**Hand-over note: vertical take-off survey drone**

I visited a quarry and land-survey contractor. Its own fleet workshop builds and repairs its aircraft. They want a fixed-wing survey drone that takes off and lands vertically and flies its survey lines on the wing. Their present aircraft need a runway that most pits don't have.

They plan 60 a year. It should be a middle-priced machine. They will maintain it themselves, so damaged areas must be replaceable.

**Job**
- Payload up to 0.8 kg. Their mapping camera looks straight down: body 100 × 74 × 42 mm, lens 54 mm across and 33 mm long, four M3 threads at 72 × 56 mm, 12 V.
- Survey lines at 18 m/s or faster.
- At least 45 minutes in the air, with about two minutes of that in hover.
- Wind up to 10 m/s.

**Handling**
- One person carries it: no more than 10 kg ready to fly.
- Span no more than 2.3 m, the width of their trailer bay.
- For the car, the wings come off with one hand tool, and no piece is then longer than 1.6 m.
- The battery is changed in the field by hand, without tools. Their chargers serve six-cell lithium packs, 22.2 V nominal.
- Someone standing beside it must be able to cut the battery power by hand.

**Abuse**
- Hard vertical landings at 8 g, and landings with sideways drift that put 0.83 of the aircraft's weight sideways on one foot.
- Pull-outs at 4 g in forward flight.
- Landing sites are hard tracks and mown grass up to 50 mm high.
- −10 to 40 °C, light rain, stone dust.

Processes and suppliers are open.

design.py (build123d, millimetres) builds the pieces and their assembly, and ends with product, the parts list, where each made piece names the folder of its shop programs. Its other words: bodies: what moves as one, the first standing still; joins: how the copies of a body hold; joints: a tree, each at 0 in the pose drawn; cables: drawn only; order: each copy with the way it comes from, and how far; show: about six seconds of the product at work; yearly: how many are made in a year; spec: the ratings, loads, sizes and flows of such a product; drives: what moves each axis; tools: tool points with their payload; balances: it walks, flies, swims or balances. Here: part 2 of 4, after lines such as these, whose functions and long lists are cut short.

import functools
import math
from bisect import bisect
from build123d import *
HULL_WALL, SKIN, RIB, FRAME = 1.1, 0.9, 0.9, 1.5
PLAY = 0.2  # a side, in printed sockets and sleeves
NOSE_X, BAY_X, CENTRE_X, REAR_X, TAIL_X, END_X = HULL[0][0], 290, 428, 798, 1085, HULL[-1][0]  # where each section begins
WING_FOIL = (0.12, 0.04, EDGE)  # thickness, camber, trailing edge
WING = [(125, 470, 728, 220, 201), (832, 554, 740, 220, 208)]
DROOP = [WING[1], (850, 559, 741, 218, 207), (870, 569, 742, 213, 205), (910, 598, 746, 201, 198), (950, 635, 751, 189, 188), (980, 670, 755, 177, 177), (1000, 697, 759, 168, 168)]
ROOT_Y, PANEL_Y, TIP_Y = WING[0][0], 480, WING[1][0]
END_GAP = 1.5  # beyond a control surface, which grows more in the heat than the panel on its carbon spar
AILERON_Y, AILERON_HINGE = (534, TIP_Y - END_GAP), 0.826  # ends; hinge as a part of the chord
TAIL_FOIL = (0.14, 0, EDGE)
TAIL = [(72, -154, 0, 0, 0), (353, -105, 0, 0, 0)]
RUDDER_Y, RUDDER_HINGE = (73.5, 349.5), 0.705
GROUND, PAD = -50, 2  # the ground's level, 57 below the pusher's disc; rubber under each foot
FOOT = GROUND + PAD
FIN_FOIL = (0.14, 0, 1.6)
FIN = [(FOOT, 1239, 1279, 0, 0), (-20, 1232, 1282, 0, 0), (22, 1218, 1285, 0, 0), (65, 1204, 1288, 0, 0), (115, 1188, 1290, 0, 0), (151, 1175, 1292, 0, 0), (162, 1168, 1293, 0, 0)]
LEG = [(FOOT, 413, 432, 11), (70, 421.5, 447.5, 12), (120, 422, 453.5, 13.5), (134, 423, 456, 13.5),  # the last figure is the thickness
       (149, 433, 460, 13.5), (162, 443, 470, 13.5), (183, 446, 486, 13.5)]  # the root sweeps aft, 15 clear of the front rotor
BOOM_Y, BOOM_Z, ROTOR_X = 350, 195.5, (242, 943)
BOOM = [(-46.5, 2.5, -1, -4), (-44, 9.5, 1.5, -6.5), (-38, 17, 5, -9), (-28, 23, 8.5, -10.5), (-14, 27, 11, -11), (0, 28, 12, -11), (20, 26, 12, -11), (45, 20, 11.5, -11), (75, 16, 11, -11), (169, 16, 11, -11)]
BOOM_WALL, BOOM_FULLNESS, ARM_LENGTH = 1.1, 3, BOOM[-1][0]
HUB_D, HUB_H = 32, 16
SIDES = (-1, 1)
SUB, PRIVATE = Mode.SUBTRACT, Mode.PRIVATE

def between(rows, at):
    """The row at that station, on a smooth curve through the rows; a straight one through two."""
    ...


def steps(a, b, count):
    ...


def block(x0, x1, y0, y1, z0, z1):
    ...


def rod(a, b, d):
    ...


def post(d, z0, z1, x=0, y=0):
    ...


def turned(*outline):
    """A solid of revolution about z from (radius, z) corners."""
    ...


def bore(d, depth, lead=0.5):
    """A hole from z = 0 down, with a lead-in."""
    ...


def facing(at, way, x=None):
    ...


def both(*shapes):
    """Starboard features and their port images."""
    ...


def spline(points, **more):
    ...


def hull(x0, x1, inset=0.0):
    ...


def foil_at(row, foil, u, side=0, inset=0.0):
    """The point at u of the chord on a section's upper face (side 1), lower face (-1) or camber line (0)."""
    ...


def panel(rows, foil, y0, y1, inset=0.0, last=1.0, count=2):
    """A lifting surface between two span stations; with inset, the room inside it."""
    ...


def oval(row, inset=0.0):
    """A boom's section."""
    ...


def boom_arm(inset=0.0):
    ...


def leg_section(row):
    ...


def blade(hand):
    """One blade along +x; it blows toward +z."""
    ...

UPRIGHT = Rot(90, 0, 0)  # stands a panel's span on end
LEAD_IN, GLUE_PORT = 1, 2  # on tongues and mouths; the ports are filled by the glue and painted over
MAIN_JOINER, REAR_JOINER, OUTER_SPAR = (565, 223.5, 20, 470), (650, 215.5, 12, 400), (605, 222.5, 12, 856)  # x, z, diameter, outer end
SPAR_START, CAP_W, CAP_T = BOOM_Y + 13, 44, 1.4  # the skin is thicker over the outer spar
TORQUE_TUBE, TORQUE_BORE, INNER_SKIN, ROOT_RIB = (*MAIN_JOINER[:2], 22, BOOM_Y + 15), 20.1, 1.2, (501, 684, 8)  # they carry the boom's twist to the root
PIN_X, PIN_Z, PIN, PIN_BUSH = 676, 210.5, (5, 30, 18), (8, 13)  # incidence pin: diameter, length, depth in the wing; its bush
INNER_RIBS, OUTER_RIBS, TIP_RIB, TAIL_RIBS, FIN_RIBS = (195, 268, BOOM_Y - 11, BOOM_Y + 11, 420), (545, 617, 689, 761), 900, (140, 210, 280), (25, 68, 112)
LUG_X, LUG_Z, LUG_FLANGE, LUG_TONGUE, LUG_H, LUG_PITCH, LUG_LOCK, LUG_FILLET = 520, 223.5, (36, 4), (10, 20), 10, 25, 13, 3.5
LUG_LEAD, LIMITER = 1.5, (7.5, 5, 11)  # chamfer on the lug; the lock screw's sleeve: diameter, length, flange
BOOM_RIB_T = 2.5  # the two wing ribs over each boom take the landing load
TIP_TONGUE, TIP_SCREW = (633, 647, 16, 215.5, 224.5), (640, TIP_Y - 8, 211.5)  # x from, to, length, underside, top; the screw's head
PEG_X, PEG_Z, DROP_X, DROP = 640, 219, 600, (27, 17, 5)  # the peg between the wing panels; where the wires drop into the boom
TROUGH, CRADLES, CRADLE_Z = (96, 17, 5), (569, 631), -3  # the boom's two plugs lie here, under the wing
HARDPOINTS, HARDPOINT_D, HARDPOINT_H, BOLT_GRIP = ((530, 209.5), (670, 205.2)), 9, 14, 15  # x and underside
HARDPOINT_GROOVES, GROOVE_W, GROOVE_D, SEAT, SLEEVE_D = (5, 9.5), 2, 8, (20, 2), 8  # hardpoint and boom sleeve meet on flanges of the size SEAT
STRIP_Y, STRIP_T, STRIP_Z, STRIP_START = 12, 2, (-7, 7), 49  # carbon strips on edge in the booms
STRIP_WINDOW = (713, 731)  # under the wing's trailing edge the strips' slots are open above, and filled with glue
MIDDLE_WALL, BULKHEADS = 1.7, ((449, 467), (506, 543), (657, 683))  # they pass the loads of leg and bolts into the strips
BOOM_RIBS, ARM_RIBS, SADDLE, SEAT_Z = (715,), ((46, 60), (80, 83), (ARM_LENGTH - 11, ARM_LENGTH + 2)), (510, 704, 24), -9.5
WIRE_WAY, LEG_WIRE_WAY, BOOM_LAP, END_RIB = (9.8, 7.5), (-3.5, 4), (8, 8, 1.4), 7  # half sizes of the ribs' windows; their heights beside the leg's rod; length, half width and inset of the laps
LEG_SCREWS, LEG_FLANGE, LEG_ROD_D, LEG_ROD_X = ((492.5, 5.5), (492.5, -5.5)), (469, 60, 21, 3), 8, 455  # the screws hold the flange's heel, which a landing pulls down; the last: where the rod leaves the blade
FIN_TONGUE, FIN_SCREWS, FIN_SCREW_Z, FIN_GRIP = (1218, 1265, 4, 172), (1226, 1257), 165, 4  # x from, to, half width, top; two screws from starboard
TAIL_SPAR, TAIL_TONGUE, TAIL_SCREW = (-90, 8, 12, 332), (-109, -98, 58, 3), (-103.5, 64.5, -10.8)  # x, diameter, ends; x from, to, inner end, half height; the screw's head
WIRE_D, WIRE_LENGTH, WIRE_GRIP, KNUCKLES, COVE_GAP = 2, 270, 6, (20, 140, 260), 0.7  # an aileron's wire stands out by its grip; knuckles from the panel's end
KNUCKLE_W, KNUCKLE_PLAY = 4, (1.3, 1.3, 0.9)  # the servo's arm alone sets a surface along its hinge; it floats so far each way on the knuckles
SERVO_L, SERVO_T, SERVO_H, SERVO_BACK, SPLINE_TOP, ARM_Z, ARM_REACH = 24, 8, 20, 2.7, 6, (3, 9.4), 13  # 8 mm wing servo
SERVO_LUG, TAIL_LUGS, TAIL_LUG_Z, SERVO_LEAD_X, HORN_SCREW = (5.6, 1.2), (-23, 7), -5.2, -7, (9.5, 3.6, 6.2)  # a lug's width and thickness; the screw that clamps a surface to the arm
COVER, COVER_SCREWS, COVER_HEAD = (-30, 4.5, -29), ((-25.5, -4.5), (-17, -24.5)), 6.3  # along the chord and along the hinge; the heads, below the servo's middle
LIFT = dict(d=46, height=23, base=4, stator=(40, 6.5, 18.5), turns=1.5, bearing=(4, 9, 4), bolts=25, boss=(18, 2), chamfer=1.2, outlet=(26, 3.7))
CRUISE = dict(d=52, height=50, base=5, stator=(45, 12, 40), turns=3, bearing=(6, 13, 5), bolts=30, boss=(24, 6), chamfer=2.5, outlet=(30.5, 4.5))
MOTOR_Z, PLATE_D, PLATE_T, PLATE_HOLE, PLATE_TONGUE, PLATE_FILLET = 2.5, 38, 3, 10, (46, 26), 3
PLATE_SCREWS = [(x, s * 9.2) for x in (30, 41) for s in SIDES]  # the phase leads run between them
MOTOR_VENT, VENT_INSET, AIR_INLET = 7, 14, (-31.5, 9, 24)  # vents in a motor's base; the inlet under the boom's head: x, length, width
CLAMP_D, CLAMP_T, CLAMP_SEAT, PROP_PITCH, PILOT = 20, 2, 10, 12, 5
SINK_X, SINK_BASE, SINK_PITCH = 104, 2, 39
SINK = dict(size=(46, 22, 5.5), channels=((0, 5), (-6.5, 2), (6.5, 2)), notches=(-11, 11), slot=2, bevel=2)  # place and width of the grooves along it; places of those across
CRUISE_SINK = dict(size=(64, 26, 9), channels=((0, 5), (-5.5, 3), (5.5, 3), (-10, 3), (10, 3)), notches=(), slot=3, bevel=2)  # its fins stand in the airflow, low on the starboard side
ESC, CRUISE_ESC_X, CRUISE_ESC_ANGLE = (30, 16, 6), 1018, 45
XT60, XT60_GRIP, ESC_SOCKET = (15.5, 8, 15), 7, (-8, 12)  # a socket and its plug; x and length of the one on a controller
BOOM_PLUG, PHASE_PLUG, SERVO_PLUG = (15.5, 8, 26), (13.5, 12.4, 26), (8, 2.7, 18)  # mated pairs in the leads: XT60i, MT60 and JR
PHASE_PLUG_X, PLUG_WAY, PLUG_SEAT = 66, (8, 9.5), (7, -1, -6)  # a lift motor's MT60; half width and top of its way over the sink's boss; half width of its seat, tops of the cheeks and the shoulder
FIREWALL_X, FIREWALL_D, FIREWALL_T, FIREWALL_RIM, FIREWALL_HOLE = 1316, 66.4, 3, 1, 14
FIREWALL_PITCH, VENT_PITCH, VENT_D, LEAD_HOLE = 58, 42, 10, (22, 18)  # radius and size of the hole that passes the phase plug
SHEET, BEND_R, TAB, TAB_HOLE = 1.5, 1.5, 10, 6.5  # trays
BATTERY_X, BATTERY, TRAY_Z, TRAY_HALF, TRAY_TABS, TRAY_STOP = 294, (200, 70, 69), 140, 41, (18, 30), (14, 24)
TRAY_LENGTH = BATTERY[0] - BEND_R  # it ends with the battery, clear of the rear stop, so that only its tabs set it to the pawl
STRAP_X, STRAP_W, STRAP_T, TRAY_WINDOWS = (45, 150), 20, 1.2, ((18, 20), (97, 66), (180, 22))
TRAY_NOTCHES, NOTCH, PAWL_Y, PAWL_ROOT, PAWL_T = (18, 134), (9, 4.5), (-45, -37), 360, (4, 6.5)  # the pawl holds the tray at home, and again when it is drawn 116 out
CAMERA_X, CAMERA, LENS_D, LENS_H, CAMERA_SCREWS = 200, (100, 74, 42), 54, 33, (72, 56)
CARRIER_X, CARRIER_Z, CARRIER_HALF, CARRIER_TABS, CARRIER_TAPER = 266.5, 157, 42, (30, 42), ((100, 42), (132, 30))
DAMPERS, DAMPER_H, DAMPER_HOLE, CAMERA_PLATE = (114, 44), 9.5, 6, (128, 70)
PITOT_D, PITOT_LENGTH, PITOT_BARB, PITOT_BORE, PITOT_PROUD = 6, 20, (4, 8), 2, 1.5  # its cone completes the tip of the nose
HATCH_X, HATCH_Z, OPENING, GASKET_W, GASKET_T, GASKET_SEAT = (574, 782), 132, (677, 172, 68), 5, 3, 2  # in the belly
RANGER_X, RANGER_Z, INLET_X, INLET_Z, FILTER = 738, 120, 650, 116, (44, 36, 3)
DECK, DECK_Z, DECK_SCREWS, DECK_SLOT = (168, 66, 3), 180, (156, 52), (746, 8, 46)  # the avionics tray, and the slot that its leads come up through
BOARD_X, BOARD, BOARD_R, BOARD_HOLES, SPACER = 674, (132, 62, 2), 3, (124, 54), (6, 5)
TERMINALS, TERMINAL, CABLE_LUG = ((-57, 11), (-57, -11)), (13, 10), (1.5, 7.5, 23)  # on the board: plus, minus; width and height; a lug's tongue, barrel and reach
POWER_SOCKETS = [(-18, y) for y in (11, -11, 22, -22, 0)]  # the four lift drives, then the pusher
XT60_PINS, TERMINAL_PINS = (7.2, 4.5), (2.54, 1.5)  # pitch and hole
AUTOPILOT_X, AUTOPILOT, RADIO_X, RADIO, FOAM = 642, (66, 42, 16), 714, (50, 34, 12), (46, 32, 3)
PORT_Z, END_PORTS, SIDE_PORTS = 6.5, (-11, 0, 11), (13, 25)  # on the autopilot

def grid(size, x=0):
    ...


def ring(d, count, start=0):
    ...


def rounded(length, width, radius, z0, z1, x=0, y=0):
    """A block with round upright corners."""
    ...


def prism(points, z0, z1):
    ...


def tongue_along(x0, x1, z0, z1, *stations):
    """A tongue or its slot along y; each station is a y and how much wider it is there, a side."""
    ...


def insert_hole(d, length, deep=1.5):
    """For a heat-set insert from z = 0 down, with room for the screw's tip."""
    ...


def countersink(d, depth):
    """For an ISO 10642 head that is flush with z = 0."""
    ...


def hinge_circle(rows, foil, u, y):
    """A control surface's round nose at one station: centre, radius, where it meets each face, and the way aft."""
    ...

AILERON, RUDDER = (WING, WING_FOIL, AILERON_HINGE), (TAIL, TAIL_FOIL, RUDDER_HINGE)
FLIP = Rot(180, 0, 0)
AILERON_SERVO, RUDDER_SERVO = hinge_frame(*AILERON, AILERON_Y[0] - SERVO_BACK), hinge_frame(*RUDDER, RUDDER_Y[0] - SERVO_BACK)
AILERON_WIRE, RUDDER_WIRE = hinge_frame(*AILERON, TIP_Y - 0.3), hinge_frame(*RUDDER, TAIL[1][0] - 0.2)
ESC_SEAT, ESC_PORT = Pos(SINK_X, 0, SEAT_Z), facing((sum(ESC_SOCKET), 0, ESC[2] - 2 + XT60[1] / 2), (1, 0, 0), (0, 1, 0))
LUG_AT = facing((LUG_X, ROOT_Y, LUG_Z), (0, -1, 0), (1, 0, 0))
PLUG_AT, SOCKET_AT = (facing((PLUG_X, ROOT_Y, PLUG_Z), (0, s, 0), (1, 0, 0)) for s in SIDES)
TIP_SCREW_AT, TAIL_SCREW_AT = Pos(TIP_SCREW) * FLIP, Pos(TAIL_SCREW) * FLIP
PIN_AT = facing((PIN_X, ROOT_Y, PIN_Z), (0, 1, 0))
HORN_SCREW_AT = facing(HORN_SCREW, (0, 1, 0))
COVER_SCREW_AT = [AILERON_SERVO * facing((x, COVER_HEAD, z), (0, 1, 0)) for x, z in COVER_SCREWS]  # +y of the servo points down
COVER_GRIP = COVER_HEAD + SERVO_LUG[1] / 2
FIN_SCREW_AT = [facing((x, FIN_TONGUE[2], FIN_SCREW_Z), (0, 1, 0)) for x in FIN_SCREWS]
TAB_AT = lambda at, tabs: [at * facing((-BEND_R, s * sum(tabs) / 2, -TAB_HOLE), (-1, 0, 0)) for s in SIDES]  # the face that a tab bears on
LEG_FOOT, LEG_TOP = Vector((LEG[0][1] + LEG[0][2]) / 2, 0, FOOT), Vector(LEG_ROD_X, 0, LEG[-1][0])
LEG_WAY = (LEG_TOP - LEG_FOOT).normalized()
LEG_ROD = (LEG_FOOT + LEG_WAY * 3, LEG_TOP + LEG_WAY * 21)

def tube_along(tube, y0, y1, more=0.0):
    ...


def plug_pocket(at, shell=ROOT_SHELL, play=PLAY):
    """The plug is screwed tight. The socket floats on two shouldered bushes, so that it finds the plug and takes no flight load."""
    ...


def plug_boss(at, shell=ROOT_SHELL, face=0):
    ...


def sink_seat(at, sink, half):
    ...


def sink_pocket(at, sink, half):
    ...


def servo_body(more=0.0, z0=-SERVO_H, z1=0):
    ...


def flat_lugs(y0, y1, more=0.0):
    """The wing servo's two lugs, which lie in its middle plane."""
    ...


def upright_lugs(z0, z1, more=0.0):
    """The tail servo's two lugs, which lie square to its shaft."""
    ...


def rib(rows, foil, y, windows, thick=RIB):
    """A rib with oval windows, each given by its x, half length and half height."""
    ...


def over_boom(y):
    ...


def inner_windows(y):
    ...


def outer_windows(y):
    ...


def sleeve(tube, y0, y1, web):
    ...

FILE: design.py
def cove(rows, foil, u, y0, y1, more=0.0):
    """The room that a control surface swings in."""
    circles, behind = [], []
    for y in (y0, y1):
        centre, r, _, aft = hinge_circle(rows, foil, u, y)
        up, lip = Vector(-aft.Z, 0, aft.X), centre - aft * (0.62 * r + more)
        circles.append(Wire.make_circle(r + COVE_GAP + more, Plane(centre, x_dir=aft, z_dir=(0, 1, 0))))
        behind.append(Wire.make_polygon([lip - up * 20, lip + up * 20, lip + up * 20 + aft * 70, lip - up * 20 + aft * 70]))
    return [Solid.make_loft(circles, True), Solid.make_loft(behind, True)]


def knuckles(rows, foil, u, wire):
    """Lugs on the cove's wall, which carry the hinge wire."""
    lugs = []
    for back in KNUCKLES:
        reach = hinge_circle(rows, foil, u, wire.position.Y - back)[1] + COVE_GAP + 0.5
        faces = (-back - KNUCKLE_W / 2, -back + KNUCKLE_W / 2)
        lugs.append(wire * post(5.6, *faces).fuse(block(-reach, 0, -2.2, 2.2, *faces)))
    return lugs


def knuckle_webs(wire):
    """Join the two skins behind each knuckle."""
    return [wire * block(-13, 0, -14, 14, -back - 2.5, -back + 2.5) for back in KNUCKLES]


def control_surface(rows, foil, u, ends, servo, wire, wire_end):
    """Hollow, round-nosed; it slides from behind over the knuckles and the servo's arm, and one screw clamps it to that. The powder is blown out from end to end, behind the knuckles."""
    def section(y, inset, last):
        (centre, r, touch, aft), row = hinge_circle(rows, foil, u, y), between(rows, y)
        upper, lower = ([foil_at(row, foil, v, side, inset) for v in steps(start, last, 5)] for start, side in zip(touch, (1, -1)))
        return Wire([Edge.make_three_point_arc(lower[0], centre - aft * (r - inset), upper[0]), spline(upper), Edge.make_line(upper[-1], lower[-1]), spline(lower[::-1])])

    flare = math.tan(math.radians(20))
    slots = [(-back - KNUCKLE_W / 2 - play, -back + KNUCKLE_W / 2 + play) for back, play in zip(KNUCKLES, KNUCKLE_PLAY)]
    with BuildPart() as surface:
        with BuildPart(mode=PRIVATE) as room:
            add(Solid.make_loft([section(y, 0.8, 0.945) for y in (ends[0] + ARM_Z[1], ends[1] - 1)], True))
            add([wire * block(-12, 4.5, -12, 12, -back - 6, -back + 6) for back in KNUCKLES], mode=SUB)
        add(Solid.make_loft([section(y, 0, 1) for y in ends], True))
        add(room.part, mode=SUB)
        add([wire * prism([(3.3, -1.5), (3.3, 1.5), (1.2, 3.2), (-10, 3.2 + 11 * flare), (-10, -3.2 - 11 * flare), (1.2, -3.2)], *slot) for slot in slots], mode=SUB)
        add([wire * post(WIRE_D + 2 * PLAY, -wire_end - 0.5, 1), wire * post(4.4, -6, 1), wire * block(1, 13, -1.2, 1.8, -5, 1)], mode=SUB)
        add([servo * s for s in (block(-12, 3.7, -3.2 - PLAY, 3.2 + PLAY, 0, ARM_Z[1] + 0.3), block(0, ARM_REACH + 0.5, -1.8 - 2 * PLAY, 1.8, 0, ARM_Z[1] + 4), HORN_SCREW_AT * countersink(2, 2.5))], mode=SUB)
    return surface.part


def sided(shape, side):
    with BuildPart() as piece:
        add(shape)
        if side < 0:
            mirror(about=Plane.XZ, mode=Mode.REPLACE)
    return piece.part


@functools.cache
def inner_wing():
    """Root to mid span: torque tube and joiner sleeves, boom hardpoints, root lug, incidence pin and plug."""
    (front, _), (rear, _), tube_x, tube_end = *HARDPOINTS, TORQUE_TUBE[0], TORQUE_TUBE[3]
    with BuildPart() as wing:
        with BuildPart(mode=PRIVATE) as room:
            add([panel(WING, WING_FOIL, ROOT_Y + 1.8, BOOM_Y + 11.5, INNER_SKIN, 0.93), panel(WING, WING_FOIL, BOOM_Y + 11, PANEL_Y - 1.2, SKIN, 0.95)])
            add([rib(WING, WING_FOIL, y, inner_windows(y), BOOM_RIB_T if over_boom(y) else RIB)[0] for y in INNER_RIBS], mode=SUB)
            add([*sleeve(TORQUE_TUBE, ROOT_Y, tube_end + 2, 7), *sleeve(MAIN_JOINER, tube_end, MAIN_JOINER[3] + 2, 2), *sleeve(REAR_JOINER, ROOT_Y, REAR_JOINER[3] + 2, 6), *sleeve(OUTER_SPAR, SPAR_START - 2, PANEL_Y, 1)], mode=SUB)
            add([s for x, z in HARDPOINTS for s in (post(HARDPOINT_D + 3.6, 190, 250, x, BOOM_Y), post(SEAT[0] + 3.6, 190, z + SEAT[1] + 2.5, x, BOOM_Y))], mode=SUB)
            add([block(front - 1.5, front + 1.5, BOOM_Y - 11, BOOM_Y + 11, 190, 250), block(REAR_JOINER[0], rear + 1.5, BOOM_Y - 11, BOOM_Y + 11, 190, 250)], mode=SUB)
            add([block(*ROOT_RIB[:2], ROOT_Y, ROOT_Y + ROOT_RIB[2], 190, 250), block(tube_x, OUTER_SPAR[0], MAIN_JOINER[3] - 4, MAIN_JOINER[3], 190, 250)], mode=SUB)
            add([LUG_AT * block(-LUG_FLANGE[0] / 2 - 1.5, LUG_FLANGE[0] / 2 + 1.5, -7, 7, -11, 0), plug_boss(PLUG_AT), block(PIN_X - 5, PIN_X + 5, ROOT_Y, ROOT_Y + PIN[2] + 1.5, 190, 250)], mode=SUB)
        add(panel(WING, WING_FOIL, ROOT_Y, PANEL_Y))
        add(room.part, mode=SUB)
        add(rod((PEG_X, PANEL_Y - 0.5, PEG_Z), (PEG_X, PANEL_Y + 4, PEG_Z), 9))
        add([facing((x, ROOT_Y, z), (0, -1, 0)) * bore(d + 2 * PLAY, end + spare - ROOT_Y, 0.6) for (x, z, d, end), spare in ((TORQUE_TUBE, 0), (MAIN_JOINER, 0.3), (REAR_JOINER, 0.3))], mode=SUB)
        add([*(tube_along(t, t[3], t[3] + 2.5, -4) for t in (MAIN_JOINER, REAR_JOINER)), *(post(GLUE_PORT, 190, TORQUE_TUBE[1], tube_x, y) for y in steps(ROOT_Y + 15, tube_end - 15, 3))], mode=SUB)
        add([facing((OUTER_SPAR[0], PANEL_Y, OUTER_SPAR[1]), (0, 1, 0)) * bore(OUTER_SPAR[2] + 2 * PLAY, PANEL_Y - SPAR_START), tube_along(OUTER_SPAR, SPAR_START - 4, SPAR_START, -4)], mode=SUB)
        add([rod((PEG_X, PANEL_Y - 3, PEG_Z), (PEG_X, PANEL_Y + 5, PEG_Z), 6.5), rounded(*DROP, 195, 218, DROP_X, BOOM_Y), PIN_AT * FLIP * bore(PIN[0] + 2 * PLAY, PIN[2])], mode=SUB)
        add([*rib(WING, WING_FOIL, ROOT_Y, [(488, 7, 4), (696, 9, 2.2)])[1], *rib(WING, WING_FOIL, PANEL_Y, [(535, 12, 5), (585, 6, 6), (686, 14, 3.2)])[1]], mode=SUB)
        add([s for x, z in HARDPOINTS for s in (post(HARDPOINT_D + 2 * PLAY, 190, z + HARDPOINT_H, x, BOOM_Y), post(SEAT[0] + 2 * PLAY, 190, z + SEAT[1], x, BOOM_Y))], mode=SUB)
        add([LUG_AT * block(-LUG_FLANGE[0] / 2 - 0.2, LUG_FLANGE[0] / 2 + 0.2, -LUG_H / 2 - 0.2, LUG_H / 2 + 0.2, -LUG_FLANGE[1], 1), *plug_pocket(PLUG_AT)], mode=SUB)
        add([LUG_AT * Pos(s * LUG_PITCH / 2, 0, -LUG_FLANGE[1]) * insert_hole(3, 4) for s in SIDES], mode=SUB)
    return wing.part


def cover_room(more=0.0):
    x0, x1, z0 = COVER
    return AILERON_SERVO * block(x0 - more, x1 + more, SERVO_T / 2, 20, z0 - more, more - 0.2)


@functools.cache
def outer_wing():
    """Mid span to the tip: servo pocket, aileron cove, knuckles and the socket for the tip's tongue."""
    (x0, x1, z0), (tx0, tx1, long, low, high) = COVER, TIP_TONGUE
    with BuildPart() as wing:
        with BuildPart(mode=PRIVATE) as room:
            add(panel(WING, WING_FOIL, PANEL_Y + 1.2, TIP_Y - 1.2, SKIN, 0.95))
            add([*cove(*AILERON, AILERON_Y[0] - 2.5, TIP_Y + 1, 1), *knuckle_webs(AILERON_WIRE)], mode=SUB)
            add([rib(WING, WING_FOIL, y, outer_windows(y))[0] for y in OUTER_RIBS], mode=SUB)
            add(block(OUTER_SPAR[0] - CAP_W / 2, OUTER_SPAR[0] + CAP_W / 2, PANEL_Y, TIP_Y, 190, 250).cut(panel(WING, WING_FOIL, PANEL_Y - 1, TIP_Y + 1, CAP_T, 0.9)), mode=SUB)
            add([*sleeve(OUTER_SPAR, PANEL_Y, TIP_Y, 1), AILERON_SERVO * block(x0 - 1.5, x1 + 1.5, -20, 20, z0 - 1.5, 2), block(tx0 - 2, tx1 + 2, TIP_Y - long - 2, TIP_Y, 190, high + 2.4)], mode=SUB)
        add(panel(WING, WING_FOIL, PANEL_Y, TIP_Y))
        add(room.part, mode=SUB)
        add(cove(*AILERON, AILERON_Y[0] - 1, TIP_Y + 1), mode=SUB)
        add(knuckles(*AILERON, AILERON_WIRE))
        add([facing((OUTER_SPAR[0], PANEL_Y, OUTER_SPAR[1]), (0, -1, 0)) * bore(OUTER_SPAR[2] + 2 * PLAY, TIP_Y - PANEL_Y + 1), AILERON_WIRE * post(WIRE_D + 0.3, -WIRE_LENGTH, 1)], mode=SUB)
        add([rod((PEG_X, PANEL_Y - 3, PEG_Z), (PEG_X, PANEL_Y + 3, PEG_Z), 9 + 2 * PLAY), TIP_SCREW_AT * countersink(3, 6),
             tongue_along(tx0 - PLAY, tx1 + PLAY, low, high + 2 * PLAY, (TIP_Y - long - 0.5, 0), (TIP_Y - LEAD_IN, 0), (TIP_Y + 0.5, LEAD_IN + 0.5))], mode=SUB)
        add([*rib(WING, WING_FOIL, PANEL_Y, [(555, 24, 6), (686, 14, 3.2)])[1], *rib(WING, WING_FOIL, TIP_Y, [(578, 11, 5), (672, 12, 3)])[1]], mode=SUB)
        add([cover_room(0.2), AILERON_SERVO * servo_body(PLAY, -SERVO_H - PLAY), AILERON_SERVO * block(SERVO_T / 2 - SERVO_L - PLAY, SERVO_T / 2 + PLAY, 0, 20, -SERVO_H - PLAY, 0)], mode=SUB)
        add([AILERON_SERVO * s for s in (post(4.8, -1, 3), block(-2.4, 2.4, 0, 20, -1, 3), block(SERVO_LEAD_X - 4.7, SERVO_LEAD_X + 4.7, -2.5, 4.5, z0 - 3, -1), *flat_lugs(-SERVO_LUG[1] / 2, 5, PLAY))], mode=SUB)  # ways for the shaft, the plug and the lugs
        add([at * Pos(0, 0, -COVER_GRIP) * insert_hole(2, 3, 1) for at in COVER_SCREW_AT], mode=SUB)
    return wing.part


@functools.cache
def wing_tip():
    """Slides on to the spar and traps the aileron's wire; one screw from below holds its tongue."""
    tx0, tx1, long, low, high = TIP_TONGUE
    with BuildPart() as tip:
        with BuildPart(mode=PRIVATE) as room:
            add(panel(DROOP, WING_FOIL, TIP_Y + 1.2, 966, SKIN + 0.25, 0.85, 9))
            add([rib(DROOP, WING_FOIL, TIP_RIB, [(660, 40, 4)])[0], *sleeve(OUTER_SPAR, TIP_Y, OUTER_SPAR[3] + 1.5, 5)], mode=SUB)
            add([block(tx0 - 1, tx1 + 1, TIP_Y, TIP_Y + 6, 190, 250), AILERON_WIRE * block(-4, 4, -12, 12, 0, WIRE_GRIP + 2.5)], mode=SUB)
        add(panel(DROOP, WING_FOIL, TIP_Y, DROOP[-1][0], count=10))
        add(room.part, mode=SUB)
        add(tongue_along(tx0, tx1, low, high, (TIP_Y - long, -LEAD_IN), (TIP_Y - long + 1.5 * LEAD_IN, 0), (TIP_Y + 0.5, 0)))
        add([facing((OUTER_SPAR[0], TIP_Y, OUTER_SPAR[1]), (0, -1, 0)) * bore(OUTER_SPAR[2] + 2 * PLAY, OUTER_SPAR[3] + 0.3 - TIP_Y), AILERON_WIRE * post(WIRE_D + 0.8, -1, WIRE_GRIP + 0.5)], mode=SUB)
        add(Pos(*TIP_SCREW[:2], low) * FLIP * insert_hole(3, 4), mode=SUB)
        add(rib(DROOP, WING_FOIL, TIP_Y, [(578, 11, 5), (672, 14, 3.5)])[1], mode=SUB)
    return tip.part


@functools.cache
def aileron():
    return control_surface(*AILERON, AILERON_Y, AILERON_SERVO, AILERON_WIRE, WIRE_LENGTH - WIRE_GRIP)


@functools.cache
def servo_cover():
    """Its two screws pass through the servo's lugs, and its bosses clamp them."""
    with BuildPart() as cover:
        add(panel(WING, WING_FOIL, PANEL_Y, TIP_Y))
        add(cover_room(), mode=Mode.INTERSECT)
        add([at * post(SERVO_LUG[0] - 0.4, SERVO_LUG[1] / 2 - COVER_HEAD, -1) for at in COVER_SCREW_AT])
        add([at * countersink(2, 7) for at in COVER_SCREW_AT], mode=SUB)
    return cover.part


def make_inner_wing_left():
    return sided(inner_wing(), -1)


def make_inner_wing_right():
    return sided(inner_wing(), 1)


def make_outer_wing_left():
    return sided(outer_wing(), -1)


def make_outer_wing_right():
    return sided(outer_wing(), 1)


def make_wing_tip_left():
    return sided(wing_tip(), -1)


def make_wing_tip_right():
    return sided(wing_tip(), 1)


def make_aileron_left():
    return sided(aileron(), -1)


def make_aileron_right():
    return sided(aileron(), 1)


def make_servo_cover_left():
    return sided(servo_cover(), -1)


def make_servo_cover_right():
    return sided(servo_cover(), 1)


def make_tail_panel():
    """Symmetric about its chord, so one piece serves both sides. It slides off with its ruddervator once the screws in its tongue and in the servo's arm are out."""
    (spar_x, spar_d, _, spar_end), (tx0, tx1, ty, tz), root, tip = TAIL_SPAR, TAIL_TONGUE, TAIL[0][0], TAIL[1][0]
    spar = (spar_x, 0, spar_d, spar_end)
    with BuildPart() as fixed:
        with BuildPart(mode=PRIVATE) as room:
            add(panel(TAIL, TAIL_FOIL, root + 1.5, tip - 1.5, 0.85, 0.72))
            add([*cove(*RUDDER, root - 1, tip + 1, 1), *knuckle_webs(RUDDER_WIRE)], mode=SUB)
            add([rib(TAIL, TAIL_FOIL, y, [(-62, 14, 4), *([((between(TAIL, y)[1] - 93) / 2, (-93 - between(TAIL, y)[1]) / 2 - 5, 3)] if y < 250 else [(-104, 4, 2.5)])])[0] for y in TAIL_RIBS], mode=SUB)
            add([tube_along(spar, root, spar_end + 1.5, 2 * (PLAY + RIB)), block(spar_x - 0.5, spar_x + 0.5, root, spar_end + 1.5, -20, 20), block(tx0 - 1.5, spar_x, root, root + 6, -20, 20)], mode=SUB)
        add(panel(TAIL, TAIL_FOIL, root, tip))
        add(room.part, mode=SUB)
        add(cove(*RUDDER, root - 1, RUDDER_Y[1] + END_GAP), mode=SUB)
        add([*knuckles(*RUDDER, RUDDER_WIRE), tongue_along(tx0, tx1, -tz, tz, (ty, -LEAD_IN), (ty + 1.5 * LEAD_IN, 0), (root + 0.5, 0))])
        add([facing((spar_x, root, 0), (0, -1, 0)) * bore(spar_d + 2 * PLAY, spar_end - root), tube_along(spar, spar_end - 1, spar_end + 2, -3.5), RUDDER_WIRE * post(WIRE_D + 0.3, -WIRE_LENGTH, 1)], mode=SUB)
        add(Pos(*TAIL_SCREW[:2], tz) * insert_hole(3, 2 * tz), mode=SUB)
        add([*rib(TAIL, TAIL_FOIL, root, [(-126, 13, 5), (-68, 12, 5)])[1], rod((-56, 110, 0), (-45, 110, 0), 5)], mode=SUB)  # powder ways
    return fixed.part


def make_ruddervator():
    return control_surface(*RUDDER, RUDDER_Y, RUDDER_SERVO, RUDDER_WIRE, WIRE_LENGTH)


def make_fin():
    """Ventral fin, and the third foot. Two screws draw its tongue flat against the socket's starboard wall."""
    x0, x1, half, top = FIN_TONGUE
    with BuildPart() as fin:
        with BuildPart(mode=PRIVATE) as room:
            add(panel(FIN, FIN_FOIL, -18, 147, SKIN + 0.1, 0.86, 8))
            add([rib(FIN, FIN_FOIL, z, [(1243, 14, 2.2)])[0] for z in FIN_RIBS], mode=SUB)
        add(UPRIGHT * panel(FIN, FIN_FOIL, FOOT, FIN[-1][0], count=10))
        add(hull(TAIL_X, END_X, -0.2), mode=SUB)
        add(UPRIGHT * room.part, mode=SUB)
        add(UPRIGHT * tongue_along(x0, x1, -half, half, (149, 0), (top - 1.5 * LEAD_IN, 0), (top, -LEAD_IN)))
        add([rounded(18, 4.2, 2, 140, top + 1, (x0 + x1) / 2), *(at * insert_hole(4, 6, 3) for at in FIN_SCREW_AT)], mode=SUB)
    return fin.part


# ---------------------------------------------------------------- booms and legs
def strip_ways(x0, x1, top=STRIP_Z[1] + PLAY):
    return both(block(x0, x1, STRIP_Y - STRIP_T / 2 - PLAY, STRIP_Y + STRIP_T / 2 + PLAY, STRIP_Z[0] - PLAY, top))


def wire_way(x0, x1, y0, y1, z0, z1):
    way = block(x0, x1, y0, y1, z0, z1)
    return way.fillet(2, way.edges().filter_by(Axis.X))


def boom_rib(x0, x1, floor=-WIRE_WAY[1]):
    return block(x0, x1, -30, 30, -20, 30).cut(wire_way(x0 - 1, x1 + 1, -WIRE_WAY[0], WIRE_WAY[0], floor, WIRE_WAY[1]))


def glue_ports(*stations):
    """From below into the strips' slots: glue is pressed in until it shows at the rib's faces."""
    return [post(GLUE_PORT, -20, 0, x, s * STRIP_Y) for x in stations for s in SIDES]


def boom_lap(x0, x1, more=0.0):
    """The tongues above and below the wires that reach from a boom's middle into its arms."""
    _, half, inset = BOOM_LAP
    return Solid.extrude(Face(oval((x0, *BOOM[-1][1:]), inset - more)), (x1 - x0, 0, 0)) & block(x0 - 1, x1 + 1, -half - more, half + more, -20, 20)


def phase_plug_seat(x0, x1):
    """Between two ribs. It holds the controller's half of the plug in line, against a shoulder, while the motor's half is pushed home"""
    (half, cheek, shoulder), end = PLUG_SEAT, PHASE_PLUG_X + PHASE_PLUG[2] / 2 + PLAY
    side = [(x0 - 2, half + LEAD_IN + 2), (x0 + LEAD_IN, half), (end, half)]
    return block(x0 - 1, x1 + 1, -30, 30, -20, cheek).cut(prism([*side, *((x, -y) for x, y in side[::-1])], -WIRE_WAY[1], 0), block(x0, x1 + 2, -half, half, shoulder, 0))

def make_boom_arm():
    """One of four boom ends; the motor is sunk in its head. Its air comes in under the tip, passes between the plate's four seats and leaves through the windings."""
    well, (tongue, width), roof, (inlet_x, *inlet) = LIFT["d"] + 2, PLATE_TONGUE, MOTOR_Z + PLATE_T, AIR_INLET
    (_, mouth), (x0, x1), (half, top) = *ARM_RIBS[:2], PLUG_WAY
    with BuildPart() as arm:
        with BuildPart(mode=PRIVATE) as room:
            add(boom_arm(BOOM_WALL))
            add([post(well + 2.2, -20, MOTOR_Z - 1), *(Rot(0, 0, 45 + 90 * k) * block(8, well / 2 + 2, -4.5, 4.5, 0, 20) for k in range(4)), block(PLATE_D / 2 + 2, tongue + 1, -width / 2 - 1.5, width / 2 + 1.5, -20, 20)], mode=SUB)
            add([*(boom_rib(*ends) for ends in ARM_RIBS), phase_plug_seat(mouth, x0), *sink_seat(ESC_SEAT, SINK, 13)], mode=SUB)
        add(boom_arm())
        add(room.part, mode=SUB)
        add([post(well, -20, roof), block(0, tongue + 0.3, -width / 2 - PLAY, width / 2 + PLAY, -20, roof), rounded(*inlet, 3, -20, -3, inlet_x)], mode=SUB)
        add([*strip_ways(STRIP_START - 0.3, ARM_LENGTH + 1), boom_lap(ARM_LENGTH - BOOM_LAP[0] - 0.5, ARM_LENGTH + 1, PLAY)], mode=SUB)
        add([*(Pos(*p, roof) * FLIP * insert_hole(3, 4, 0.3) for p in PLATE_SCREWS), *glue_ports(STRIP_START + 6, ARM_LENGTH - 6)], mode=SUB)
        add(sink_pocket(ESC_SEAT, SINK, 17), mode=SUB)
        add(wire_way(x0 - 1, x1 + 1, -half, half, 0, top), mode=SUB)  # passes the controller's half of the phase plug
        add(rounded(mouth, 2 * WIRE_WAY[0], 1.5, -20, roof - 0.1, mouth / 2), mode=SUB)  # a finger reaches the motor's half from below
    return arm.part


def under_wing(drop):
    """All above the wing's lower face at the boom, lowered by drop."""
    row = between(WING, BOOM_Y)
    line = [foil_at(row, WING_FOIL, u, -1) - Vector(0, BOOM_Y + 20, BOOM_Z + drop) for u in steps(0.03, 1, 14)]
    aft, up = Vector(0.5 + drop, 0, 0), Vector(0, 0, 40)
    corners = [line[-1], line[-1] + aft, line[-1] + aft + up, line[0] + up, line[0]]
    return Solid.extrude(Face(Wire([spline(line), *(Edge.make_line(a, b) for a, b in zip(corners, corners[1:]))])), (0, 40, 0))


def make_boom_middle():
    """Bolted under the wing through two flanged sleeves, so that no bolt bears on nylon; the saddle only fairs it in. The leg's rod is bonded through its whole depth."""
    x0, x1 = ROTOR_X[0] + ARM_LENGTH, ROTOR_X[1] - ARM_LENGTH
    (s0, s1, sw), (fx, fl, fw, _), (b0, b1) = SADDLE, LEG_FLANGE, BULKHEADS[0]
    length = lambda inset: Solid.extrude(Face(oval((x0 - inset, *BOOM[-1][1:]), inset)), (x1 - x0 + 2 * inset, 0, 0))
    saddle = lambda inset: rounded(s1 - s0 - 2 * inset, sw - 2 * inset, sw / 2 - inset - 0.5, 2, 30, (s0 + s1) / 2)
    down = Pos(0, 0, -BOOM_Z)
    with BuildPart() as boom:
        with BuildPart(mode=PRIVATE) as room:
            add([length(MIDDLE_WALL), saddle(2)])
            add(under_wing(0.3 + BOOM_WALL), mode=SUB)
            add([*(boom_rib(x - 1, x + 1) for x in BOOM_RIBS), *(boom_rib(x - 1, x + 1, CRADLE_Z) for x in CRADLES), *(boom_rib(*ends) for ends in BULKHEADS[1:]), boom_rib(x0 - 2, x0 + END_RIB), boom_rib(x1 - END_RIB, x1 + 2)], mode=SUB)
            add([block(fx - fl / 2 - 2, fx + fl / 2 + 2, -13, 13, -20, SEAT_Z + 1.3), *(post(7, -20, SEAT_Z + 6.5, *p) for p in LEG_SCREWS)], mode=SUB)
            add(block(b0, b1, -30, 30, -20, 30).cut(*both(wire_way(b0 - 1, b1 + 1, LEG_ROD_D / 2 + PLAY + RIB, WIRE_WAY[0], *LEG_WIRE_WAY))), mode=SUB)
            for x, z in HARDPOINTS:
                seat = z - BOOM_Z
                add([post(11.4, -20, seat - BOLT_GRIP + 1.5, x), post(SLEEVE_D + 2 * (PLAY + RIB), -20, 30, x), post(SEAT[0] + 3, seat - SEAT[1] - 2.5, 30, x)], mode=SUB)
        add([length(0), saddle(0)])
        add(under_wing(0.3), mode=SUB)
        add(room.part, mode=SUB)
        add([boom_lap(a, b).cut(block(a - 1, b + 1, -20, 20, -WIRE_WAY[1], WIRE_WAY[1])) for a, b in ((x0 - BOOM_LAP[0], x0), (x1, x1 + BOOM_LAP[0]))])
        add([*strip_ways(x0 - 1, x1 + 1), rounded(*TROUGH, 0, 30, DROP_X), block(fx - fl / 2 - 0.3, fx + fl / 2 + 0.3, -17, 17, -20, SEAT_Z)], mode=SUB)
        add([*(Pos(*p, SEAT_Z) * FLIP * insert_hole(3, 4) for p in LEG_SCREWS), down * rod(LEG_TOP, LEG_ROD[1] + LEG_WAY * 0.2, LEG_ROD_D + 2 * PLAY)], mode=SUB)
        add(strip_ways(*STRIP_WINDOW, top=20), mode=SUB)
        add(glue_ports(x0 + END_RIB / 2, x1 - END_RIB / 2, *((a + b) / 2 for a, b in BULKHEADS)), mode=SUB)
        for x, z in HARDPOINTS:
            add([post(9.2, -20, z - BOOM_Z - BOLT_GRIP, x), post(SLEEVE_D + 2 * PLAY, -20, 30, x), post(SEAT[0] + 2 * PLAY, z - BOOM_Z - SEAT[1], 30, x)], mode=SUB)
    return boom.part


def make_leg():
    """A blade round a carbon rod, with a flange under the boom."""
    fx, fl, fw, ft = LEG_FLANGE
    with BuildPart() as leg:
        add(Solid.make_loft([leg_section(between(LEG, z)) for z in steps(FOOT, LEG_TOP.Z, 28)]))
        with BuildSketch(Plane.XY.offset(LEG_TOP.Z)):
            with Locations((fx, 0)):
                RectangleRounded(fl, fw, 4)
            with Locations(*LEG_SCREWS):
                Circle(3.4 / 2, mode=SUB)
        extrude(amount=ft)
        add([rod(*LEG_ROD, LEG_ROD_D + 2 * PLAY), rod(LEG_FOOT - LEG_WAY, LEG_ROD[1], 4)], mode=SUB)
    return leg.part


# ---------------------------------------------------------------- machined pieces
def make_motor_plate():
    """Takes a lift motor's base, four M3 on a 25 circle, and leaves its four vents open; its tongue is screwed into the boom"""
    (length, width), vents = PLATE_TONGUE, (LIFT["d"] - VENT_INSET) / 2
    with BuildPart() as plate:
        with BuildSketch() as outline:
            Circle(PLATE_D / 2)
            Rectangle(length, width, align=(Align.MIN, Align.CENTER))
            fillet(outline.vertices().filter_by(lambda v: abs(abs(v.Y) - width / 2) < 0.01), PLATE_FILLET)
            with PolarLocations(vents + PLATE_D / 4, 3, 90, 270):
                SlotCenterToCenter(PLATE_D / 2, MOTOR_VENT, mode=SUB)
        extrude(amount=PLATE_T)
        with Locations((0, 0, PLATE_T)):
            Hole(PLATE_HOLE / 2)
            with Locations((vents, 0)):
                Hole(MOTOR_VENT / 2)
            with Locations(*ring(LIFT["bolts"], 4, 45)):
                CounterSinkHole(3.4 / 2, 6.8 / 2, counter_sink_angle=90)
            with Locations(*PLATE_SCREWS):
                Hole(3.4 / 2)
    return plate.part


def finned_plate(size, channels, notches, slot, bevel):
    """The controller lies on z = 0, the ribs point to +z."""
    length, width, high = size
    with BuildPart() as sink:
        with BuildSketch():
            RectangleRounded(length, width, 1)
        extrude(amount=high)
        with BuildSketch(Plane.XY.offset(SINK_BASE)):
            for y, wide in channels:
                with Locations((0, y)):
                    Rectangle(length, wide)
            for x in notches:
                with Locations((x, 0)):
                    Rectangle(slot, width)
        extrude(amount=high, mode=SUB)
        with BuildSketch(Plane.XZ):
            with Locations(*((s * length / 2, high) for s in SIDES)):
                RegularPolygon(bevel, 4)
        extrude(amount=width, both=True, mode=SUB)
        with GridLocations(SINK_PITCH, 0, 2, 1):
            Hole(2.4 / 2)
    return sink.part


def make_heat_sink():
    """The ribbed plate under each lift controller, in the rotor's wash."""
    return finned_plate(**SINK)


def make_cruise_heat_sink():
    return finned_plate(**CRUISE_SINK)


def lug_outline():
    with BuildSketch() as outline:
        Rectangle(*LUG_FLANGE, align=(Align.CENTER, Align.MAX))
        Rectangle(*LUG_TONGUE, align=(Align.CENTER, Align.MIN))
        fillet(outline.vertices().group_by(Axis.Y)[-1], 1.5)
        fillet(outline.vertices().group_by(Axis.Y)[1].sort_by(Axis.X)[1:3], LUG_FILLET)
    return outline.sketch


def make_root_lug():
    """Screwed to the wing's root rib; one M4 from below locks its tongue in the fuselage"""
    thick, (width, length) = LUG_FLANGE[1], LUG_TONGUE
    with BuildPart() as lug:
        extrude(lug_outline(), amount=LUG_H)
        with BuildSketch(Plane.YZ):
            with Locations((length, 0), (length, LUG_H)):
                RegularPolygon(LUG_LEAD, 4)
        extrude(amount=width, both=True, mode=SUB)
        with Locations((0, LUG_LOCK, LUG_H)):
            Hole(4 / 2)
        with Locations(Plane((0, 0, LUG_H / 2), x_dir=(1, 0, 0), z_dir=(0, 1, 0))):
            with GridLocations(LUG_PITCH, 0, 2, 1):
                CounterSinkHole(3.4 / 2, 6.8 / 2, thick + 1, 90)
    return lug.part


def make_firewall():
    """A cup that lines the open tail end; takes the pusher's base, four M3 on a 30 circle."""
    with BuildPart() as wall:
        with BuildSketch(Plane.XZ):
            r, deep = FIREWALL_D / 2, END_X - FIREWALL_X
            Polygon((FIREWALL_HOLE / 2, -FIREWALL_T), (r - 0.5, -FIREWALL_T), (r, 0.5 - FIREWALL_T), (r, deep), (r - FIREWALL_RIM, deep), (r - FIREWALL_RIM, 0), (FIREWALL_HOLE / 2, 0), align=None)
        revolve(axis=Axis.Z)
        with Locations(*ring(FIREWALL_PITCH, 4, 45), *ring(CRUISE["bolts"], 4, 45)):
            Hole(3.4 / 2)
        with Locations(*ring(VENT_PITCH, 4)[:3]):
            Hole(VENT_D / 2)
        with Locations((0, -LEAD_HOLE[0])):
            Hole(LEAD_HOLE[1] / 2)
    return wall.part


def flanged_bush(d, length, hole, grooves=()):
    """The flange's face is z = 0; grooves key the glue."""
    with BuildPart() as bush:
        Cylinder(SEAT[0] / 2, SEAT[1], align=(Align.CENTER, Align.CENTER, Align.MIN))
        Cylinder(d / 2, length, align=(Align.CENTER, Align.CENTER, Align.MIN))
        chamfer(bush.edges().filter_by(GeomType.CIRCLE).sort_by(Axis.Z)[-1], 0.3)
        for z in grooves:
            add(post(d + 1, z, z + GROOVE_W).cut(post(GROOVE_D, 0, length)), mode=SUB)
        Hole(hole / 2)
    return bush.part


def make_hardpoint():
    """M5 bush, bonded into the wing"""
    return flanged_bush(HARDPOINT_D, HARDPOINT_H, 5, HARDPOINT_GROOVES)


def make_boom_sleeve():
    """Bonded into the boom; the bolt clamps it to the hardpoint, flange on flange"""
    return flanged_bush(SLEEVE_D, BOLT_GRIP, 5.5)


def make_clamp_plate():
    """Spreads the load of a lift rotor's two screws"""
    with BuildPart() as plate:
        with BuildSketch():
            Circle(CLAMP_D / 2)
            with GridLocations(PROP_PITCH, 0, 2, 1):
                Circle(3.4 / 2, mode=SUB)
        extrude(amount=CLAMP_T)
    return plate.part


def make_spacer():
    with BuildPart() as spacer:
        Cylinder(SPACER[0] / 2, SPACER[1], align=(Align.CENTER, Align.CENTER, Align.MIN))
        Hole(3.2 / 2)
    return spacer.part


def make_pitot():
    """The total-pressure port in the tip of the nose, which is at z = 0"""
    (barb, barb_length), r = PITOT_BARB, PITOT_D / 2
    with BuildPart() as tube:
        with BuildSketch(Plane.XZ):
            Polygon((0, 0), (r - PITOT_PROUD, 0), (r, PITOT_PROUD), (r, PITOT_LENGTH - barb_length), (barb / 2, PITOT_LENGTH - barb_length), (barb / 2, PITOT_LENGTH), (0, PITOT_LENGTH), align=None)
        revolve(axis=Axis.Z)
        Hole(PITOT_BORE / 2)
    return tube.part


def make_hinge_wire():
    with BuildPart() as wire:
        Cylinder(WIRE_D / 2, WIRE_LENGTH, align=(Align.CENTER, Align.CENTER, Align.MAX))
    return wire.part


# ---------------------------------------------------------------- sheet pieces
def flange(y0, y1, length, way):
    """A right-angled bend that starts at x = 0 and turns up (way 1) or down; length runs from the sheet's face."""
    pivot = SHEET + BEND_R if way > 0 else -BEND_R
    bend = Solid.revolve(Face(Wire.make_polygon([(0, y0, 0), (0, y1, 0), (0, y1, SHEET), (0, y0, SHEET)])), 90, Axis((0, 0, pivot), (0, way, 0)))
    return [bend, block(-BEND_R - SHEET, -BEND_R, y0, y1, pivot, pivot + way * (length - BEND_R))]


def tabs(edges):
    return [s for side in SIDES for s in flange(side * edges[0], side * edges[1], TAB, -1)]


def tab_holes(edges):
    return [at * post(3.4, -1, 3) for at in TAB_AT(Location(), edges)]


def tray_flat():
    """Battery tray before bending, without its flanges."""
    with BuildSketch() as flat:
        with Locations((TRAY_LENGTH / 2, 0)):
            RectangleRounded(TRAY_LENGTH, 2 * TRAY_HALF, 4)
        with Locations(*((x, s * (BATTERY[1] / 2 + STRAP_T / 2)) for x in STRAP_X for s in SIDES)):
            RectangleRounded(STRAP_W + 3, 2.4, 1, mode=SUB)
        for x, long in TRAY_WINDOWS:
            with Locations((x, 0)):
                RectangleRounded(long, 52, 6, mode=SUB)
        with Locations(*((x - NOTCH[0] / 2, -TRAY_HALF) for x in TRAY_NOTCHES)):
            RectangleRounded(NOTCH[0], 2 * NOTCH[1], 0.5, mode=SUB)
    return flat.sketch


def make_battery_tray():
    with BuildPart() as tray:
        extrude(tray_flat(), amount=SHEET)
        add([*flange(-TRAY_STOP[0], TRAY_STOP[0], TRAY_STOP[1], 1), *tabs(TRAY_TABS)])
    return tray.part


def carrier_flat():
    with BuildSketch() as flat:
        Polygon((0, -CARRIER_HALF), *((x, -y) for x, y in CARRIER_TAPER), *CARRIER_TAPER[::-1], (0, CARRIER_HALF), align=None)
        fillet(flat.vertices().filter_by(lambda v: v.X > 1), 4)
        with Locations((CARRIER_X - CAMERA_X, 0)):
            Circle(LENS_D / 2 + 6, mode=SUB)
            with Locations(*grid(DAMPERS)):
                Circle(DAMPER_HOLE / 2, mode=SUB)
    return flat.sketch


def make_payload_carrier():
    with BuildPart() as carrier:
        extrude(carrier_flat(), amount=SHEET)
        add(tabs(CARRIER_TABS))
        add(tab_holes(CARRIER_TABS), mode=SUB)
    return carrier.part


def make_camera_plate():
    with BuildPart() as plate:
        with BuildSketch():
            RectangleRounded(*CAMERA_PLATE, 8)
            Circle(LENS_D / 2 + 2, mode=SUB)
            with Locations(*grid(DAMPERS)):
                Circle(DAMPER_HOLE / 2, mode=SUB)
            with Locations(*grid(CAMERA_SCREWS)):
                Circle(3.4 / 2, mode=SUB)
        extrude(amount=SHEET)
    return plate.part


def make_avionics_tray():
    with BuildPart() as tray:
        with BuildSketch():
            RectangleRounded(*DECK[:2], 5)
            with Locations(*grid(DECK_SCREWS), *grid(BOARD_HOLES, BOARD_X - OPENING[0])):
                Circle(3.4 / 2, mode=SUB)
            with Locations((DECK_SLOT[0] - OPENING[0], 0)):
                RectangleRounded(*DECK_SLOT[1:], 3, mode=SUB)
        extrude(amount=DECK[2])
    return tray.part


def make_hatch_gasket():
    """Closed-cell foam, drawn free; the hatch squeezes it by a third. It keeps rain out of a bay that is vented."""
    _, length, width = OPENING
    with BuildPart() as gasket:
        with BuildSketch():
            RectangleRounded(length + 2 * GASKET_W, width + 2 * GASKET_W, 10)
            RectangleRounded(length, width, 5, mode=SUB)
        extrude(amount=GASKET_T)
    return gasket.part


def make_damping_pad():
    with BuildPart() as pad:
        with BuildSketch():
            RectangleRounded(*FOAM[:2], 4)
        extrude(amount=FOAM[2])
    return pad.part


def make_inlet_filter():
    """Open-cell foam over the cooling slots, against spray and grit."""
    with BuildPart() as pad:
        with BuildSketch():
            RectangleRounded(*FILTER[:2], 3)
        extrude(amount=FILTER[2])
    return pad.part


def make_leg_pad():
    with BuildPart() as pad:
        with BuildSketch():
            RectangleRounded(LEG[0][2] - LEG[0][1] - 1, LEG[0][3] - 2, 3.4)
        extrude(amount=PAD)
    return pad.part


def make_fin_pad():
    with BuildPart() as pad:
        with BuildSketch():
            RectangleRounded(FIN[0][2] - FIN[0][1], 5, 2.4)
        extrude(amount=PAD)
    return pad.part


def make_power_board():
    with BuildPart() as board:
        with BuildSketch():
            RectangleRounded(*BOARD[:2], BOARD_R)
            with Locations(*grid(BOARD_HOLES)):
                Circle(3.2 / 2, mode=SUB)
            with Locations(*POWER_SOCKETS), GridLocations(XT60_PINS[0], 0, 2, 1):
                Circle(XT60_PINS[1] / 2, mode=SUB)
            with Locations(*TERMINALS), GridLocations(TERMINAL_PINS[0], TERMINAL_PINS[0], 5, 5):
                Circle(TERMINAL_PINS[1] / 2, mode=SUB)
        extrude(amount=BOARD[2])
    return board.part


# ---------------------------------------------------------------- bought parts
def hexagon(flats, z0, z1):
    return prism(ring(flats / math.cos(math.pi / 6), 6), z0, z1)


@functools.cache
def make_screw(name):
    standard, size = name.split()
    d, length = map(float, size.lstrip("M").split("x"))
    r, tip = d / 2, [(0, -length), (0.38 * d, -length), (d / 2, 0.12 * d - length)]
    head = {2: 3.8, 3: 5.5, 4: 7, 5: 8.5}.get(d, 0) / 2
    outline, top = {"ISO4762": ([*tip, (r, 0), (head, 0), (head, 0.9 * d), (head - 0.08 * d, d), (0, d)], d),
                    "ISO7380": ([*tip, (r, 0), (0.95 * d, 0), (0.95 * d, 0.08 * d), (0.86 * d, 0.22 * d), (0.65 * d, 0.42 * d), (0.42 * d, 0.55 * d), (0, 0.55 * d)], 0.55 * d),
                    "ISO10642": ([*tip, (r, -0.62 * d), (1.12 * d, 0), (0, 0)], 0),
                    "TAPPING": ([(0, -length), (0.2, -length), (r, 0.8 * d - length), (r, 0), (2.1, 0), (2.1, 1.06), (1.4, 1.83), (0, 1.83)], 1.83)}[standard]
    with BuildPart() as screw:
        add(turned(*outline))
        add(hexagon(d * (0.8 if standard == "ISO4762" else 0.65), top - 0.4 * d, top + 1), mode=SUB)
    return screw.part


@functools.cache
def make_insert(name):
    d, length = map(float, name.split()[1][1:].split("x"))
    with BuildPart() as insert:
        Cylinder(d / 2 + 0.5, length, align=(Align.CENTER, Align.CENTER, Align.MAX))
        Hole(d / 2)
    return insert.part


def make_lock_nut():
    with BuildPart() as nut:
        add([hexagon(5.5, 0, 2.4), turned((0, 2.4), (2.6, 2.4), (2.2, 4), (0, 4))])
        Hole(3 / 2)
    return nut.part


def make_pin():
    d, length, _ = PIN
    with BuildPart() as pin:
        Cylinder(d / 2, length, align=(Align.CENTER, Align.CENTER, Align.MIN))
        chamfer(pin.edges().filter_by(GeomType.CIRCLE), d / 10)
    return pin.part


def make_pin_bush():
    """Bonded in with the wing mated, so that it lies true to the pin."""
    with BuildPart() as bush:
        add(post(PIN_BUSH[0], -PIN_BUSH[1], 0))
        add(bore(PIN[0] + 0.05, PIN_BUSH[1], 0.8), mode=SUB)
    return bush.part


def make_flanged_sleeve(d, length, flange, thick, hole):
    with BuildPart() as bush:
        add([post(flange, 0, thick), post(d, 0, length)])
        Hole(hole / 2)
    return bush.part


def make_tube(d, length, inside=None):
    """Roll-wrapped carbon, with a 1 mm wall unless its bore is given."""
    with BuildPart() as tube:
        with BuildSketch():
            Circle(d / 2)
            Circle((inside or d - 2) / 2, mode=SUB)
        extrude(amount=length)
    return tube.part


def make_leg_rod():
    with BuildPart() as core:
        Cylinder(LEG_ROD_D / 2, (LEG_ROD[1] - LEG_ROD[0]).length, align=(Align.CENTER, Align.CENTER, Align.MIN))
    return core.part


def make_boom_strip():
    with BuildPart() as strip:
        Box(ROTOR_X[1] - ROTOR_X[0] - 2 * STRIP_START, STRIP_T, STRIP_Z[1] - STRIP_Z[0])
    return strip.part


def bearing_heights(motor):
    return 1.5, motor["height"] - 3.3 - motor["bearing"][2]


def make_stator(motor):
    """Base, bearing tube and twelve-tooth core; the mounting face is z = 0. A moulded outlet carries the leads out past the bell's rim."""
    (d, z0, z1), (_, outer, width), top = motor["stator"], motor["bearing"], motor["height"] - 3.3
    with BuildPart() as stator:
        add([post(motor["d"] - 2, 0, motor["base"]), post(outer + 3, 0, top), block(motor["d"] / 2 - 2.5, motor["outlet"][0], -5.5, 5.5, 0, motor["outlet"][1])])
        with BuildSketch(Plane.XY.offset(z0)):
            Circle(d / 2)
            Circle(d / 2 - 1.3, mode=SUB)
            with PolarLocations(d / 2, 12, 15):
                Rectangle(4, 1.8, mode=SUB)
            with PolarLocations(d / 4 - 0.5, 12):
                Rectangle(d / 2, 2.4)
            Circle(0.27 * d)
        extrude(amount=z1 - z0)
        add([post(outer - 1.2, -1, top), post(outer, -1, 1.5 + width), post(outer, top - width, top + 1)], mode=SUB)
        add([post(3, -1, motor["base"], *p) for p in ring(motor["bolts"], 4, 45)], mode=SUB)
        add([post(MOTOR_VENT, -1, motor["base"], *p) for p in ring(motor["d"] - VENT_INSET, 4)], mode=SUB)
    return stator.part


def make_winding(motor):
    """A coil on each tooth, and the ring of links between them."""
    (d, z0, z1), turns = motor["stator"], motor["turns"]
    inner, outer = 0.27 * d + 0.3, d / 2 - 1.9
    coil = prism([(inner, -0.25 * inner), (outer, -0.22 * outer), (outer, 0.22 * outer), (inner, 0.25 * inner)], z0 - turns, z1 + turns).cut(block(0, d, -1.2, 1.2, z0, z1))
    with BuildPart() as winding:
        add(post(2 * inner + 7, z0 - turns + 0.2, z0 - 0.3).cut(post(2 * inner + 4, 0, z0)))
        add([Rot(0, 0, 30 * k) * coil for k in range(12)])
    return winding.part


def make_bearing(motor):
    inner, outer, width = motor["bearing"]
    a, b = inner / 2 + 0.8, outer / 2 - 0.7
    with BuildPart() as bearing:
        add(turned((inner / 2 + 0.02, 0), (a, 0), (a, 0.3), (b, 0.3), (b, 0), (outer / 2, 0), (outer / 2, width), (b, width), (b, width - 0.3), (a, width - 0.3), (a, width), (inner / 2 + 0.02, width)))
    return bearing.part


def make_bell(motor):
    """Bell with fourteen magnets, shaft and collar, and the seat for the propeller."""
    r, high, edge, (d, z0, z1), shaft, (boss, rise) = motor["d"] / 2, motor["height"], motor["chamfer"], motor["stator"], motor["bearing"][0], motor["boss"]
    seat, skirt = high + rise, motor["base"] + 0.6
    with BuildPart() as bell:
        add(turned((0, 0.3), (shaft / 2 + 0.8, 0.3), (shaft / 2 + 0.8, 1.5), (shaft / 2, 1.5), (shaft / 2, high - 3.3), (shaft / 2 + 0.8, high - 3.3), (shaft / 2 + 0.8, high - 2.5), (r - 2 - edge, high - 2.5),
                   (r - 1, high - 1.6 - edge), (r - 1, skirt), (r, skirt), (r, high - edge), (r - edge, high), (boss / 2, high), (boss / 2, seat), (shaft / 2, seat), (shaft / 2, seat + PILOT), (0, seat + PILOT)))
        with BuildSketch(Plane.XY.offset(z0)):
            with PolarLocations((d / 2 + r) / 2 - 0.1, 14):
                Rectangle(r - d / 2 - 1, 0.17 * d)
            Circle(r - 0.5, mode=Mode.INTERSECT)
        extrude(amount=z1 - z0)
        add([post(6, high - 3, high + 1, *p) for p in ring(boss + 9, 6, 30)], mode=SUB)
        if motor is LIFT:
            add([post(3, high - 3, seat, *p) for p in ring(PROP_PITCH, 2)], mode=SUB)
        else:
            add([post(3, seat, seat + 4, *p) for p in ring(16, 2)])
            add(post(4, seat - 9, seat + PILOT), mode=SUB)
    return bell.part


def make_propeller(hand, pusher=False):
    """A lift rotor has a 4 pilot and two M3 at 12; the pusher a 6 bore, two drive pins and one sunk M4."""
    with BuildPart() as propeller:
        Cylinder(HUB_D / 2, HUB_H, align=(Align.CENTER, Align.CENTER, Align.MIN))
        add([Rot(0, 0, turn) * blade(hand) for turn in (0, 180)])
        add([post(2 * HUB_D, -HUB_H, 0), post(2 * HUB_D, HUB_H, 2 * HUB_H)], mode=SUB)
        if pusher:
            add([post(6.05, 0, PILOT + 0.5), post(4.3, 0, HUB_H), post(7.6, CLAMP_SEAT, HUB_H), *(post(3.1, 0, 4.5, *p) for p in ring(16, 2))], mode=SUB)
        else:
            add([post(4.05, 0, HUB_H), post(CLAMP_D + 0.6, CLAMP_SEAT, HUB_H), *(post(3.2, 0, HUB_H, *p) for p in ring(PROP_PITCH, 2))], mode=SUB)
    return propeller.part


def make_servo_case():
    with BuildPart() as case:
        add([servo_body(), *flat_lugs(-SERVO_LUG[1] / 2, SERVO_LUG[1] / 2)])
        add([post(4.06, -6, 0), *(rod((x, -1, z), (x, 1, z), 2.2) for x, z in COVER_SCREWS)], mode=SUB)
    return case.part


def make_tail_servo_case():
    with BuildPart() as case:
        add([servo_body(), upright_lugs(TAIL_LUG_Z, TAIL_LUG_Z + SERVO_LUG[1])])
        add([post(4.06, -6, 0), *(post(2.2, TAIL_LUG_Z, 0, x) for x in TAIL_LUGS)], mode=SUB)
    return case.part


def make_servo_output():
    """The 25-tooth spline, tapped M2; its teeth aren't drawn"""
    with BuildPart() as output:
        add(post(4, -6, SPLINE_TOP))
        add(post(2, 0, SPLINE_TOP), mode=SUB)
    return output.part


def make_servo_arm():
    """Goes on the spline once the servo is centred; its blade is tapped M2."""
    x, _, z = HORN_SCREW
    with BuildPart() as arm:
        add([post(6.4, *ARM_Z), block(0, ARM_REACH, -1.8, 1.8, *ARM_Z)])
        add([post(4, 0, SPLINE_TOP), Pos(0, 0, ARM_Z[1]) * countersink(2, 4), rod((x, -2, z), (x, 2, z), 2)], mode=SUB)
    return arm.part


def make_box(size, radius=3):
    """A cased unit, standing on z = 0."""
    with BuildPart() as box:
        with BuildSketch():
            RectangleRounded(*size[:2], radius)
        extrude(amount=size[2])
        chamfer(box.edges().group_by(Axis.Z)[-1], radius / 3)
    return box.part


def make_controller():
    """Power stage on its heat spreader, with three phase lugs and an XT60i socket for supply and signal."""
    length, width, high = ESC
    with BuildPart() as esc:
        add([block(-length / 2, length / 2, -width / 2, width / 2, 0, high - 2), *(block(-length / 2, 4 - length / 2, y - 2, y + 2, 0, high) for y in (-5, 0, 5))])
        add(ESC_PORT * xt_shape(*XT60[:2], -ESC_SOCKET[1], 0))
        add(ESC_PORT * xt_shape(XT60[0] - 2, XT60[1] - 2, -7, 0), mode=SUB)
    return esc.part


def make_autopilot():
    length, width, high = AUTOPILOT
    with BuildPart() as pilot:
        add(make_box(AUTOPILOT, 4))
        add([block(s * (length / 2 - 4), s * (length / 2 + 1), y - 4.5, y + 4.5, PORT_Z - 2.5, PORT_Z + 2.5) for s in SIDES for y in END_PORTS], mode=SUB)  # keyed ports
        add([block(x - 4.5, x + 4.5, s * (width / 2 - 4), s * (width / 2 + 1), PORT_Z - 2.5, PORT_Z + 2.5) for s in SIDES for x in SIDE_PORTS], mode=SUB)
    return pilot.part


def make_receiver():
    with BuildPart() as puck:
        Cylinder(25, 14, align=(Align.CENTER, Align.CENTER, Align.MIN))
        fillet(puck.edges().group_by(Axis.Z)[-1], 5)
    return puck.part


def make_battery():
    with BuildPart() as pack:
        Box(*BATTERY, align=(Align.MIN, Align.CENTER, Align.MIN))
        fillet(pack.edges(), 3)
    return pack.part


def make_strap():
    """A hook-and-loop strap round the battery and under the tray."""
    _, width, high = BATTERY
    with BuildPart() as strap:
        with BuildSketch(Plane.YZ):
            with Locations((0, (high + SHEET) / 2)):
                RectangleRounded(width + 2 * STRAP_T, high + SHEET + 2 * STRAP_T, 1.6)
                RectangleRounded(width, high + SHEET, 0.4, mode=SUB)
        extrude(amount=STRAP_W / 2, both=True)
    return strap.part
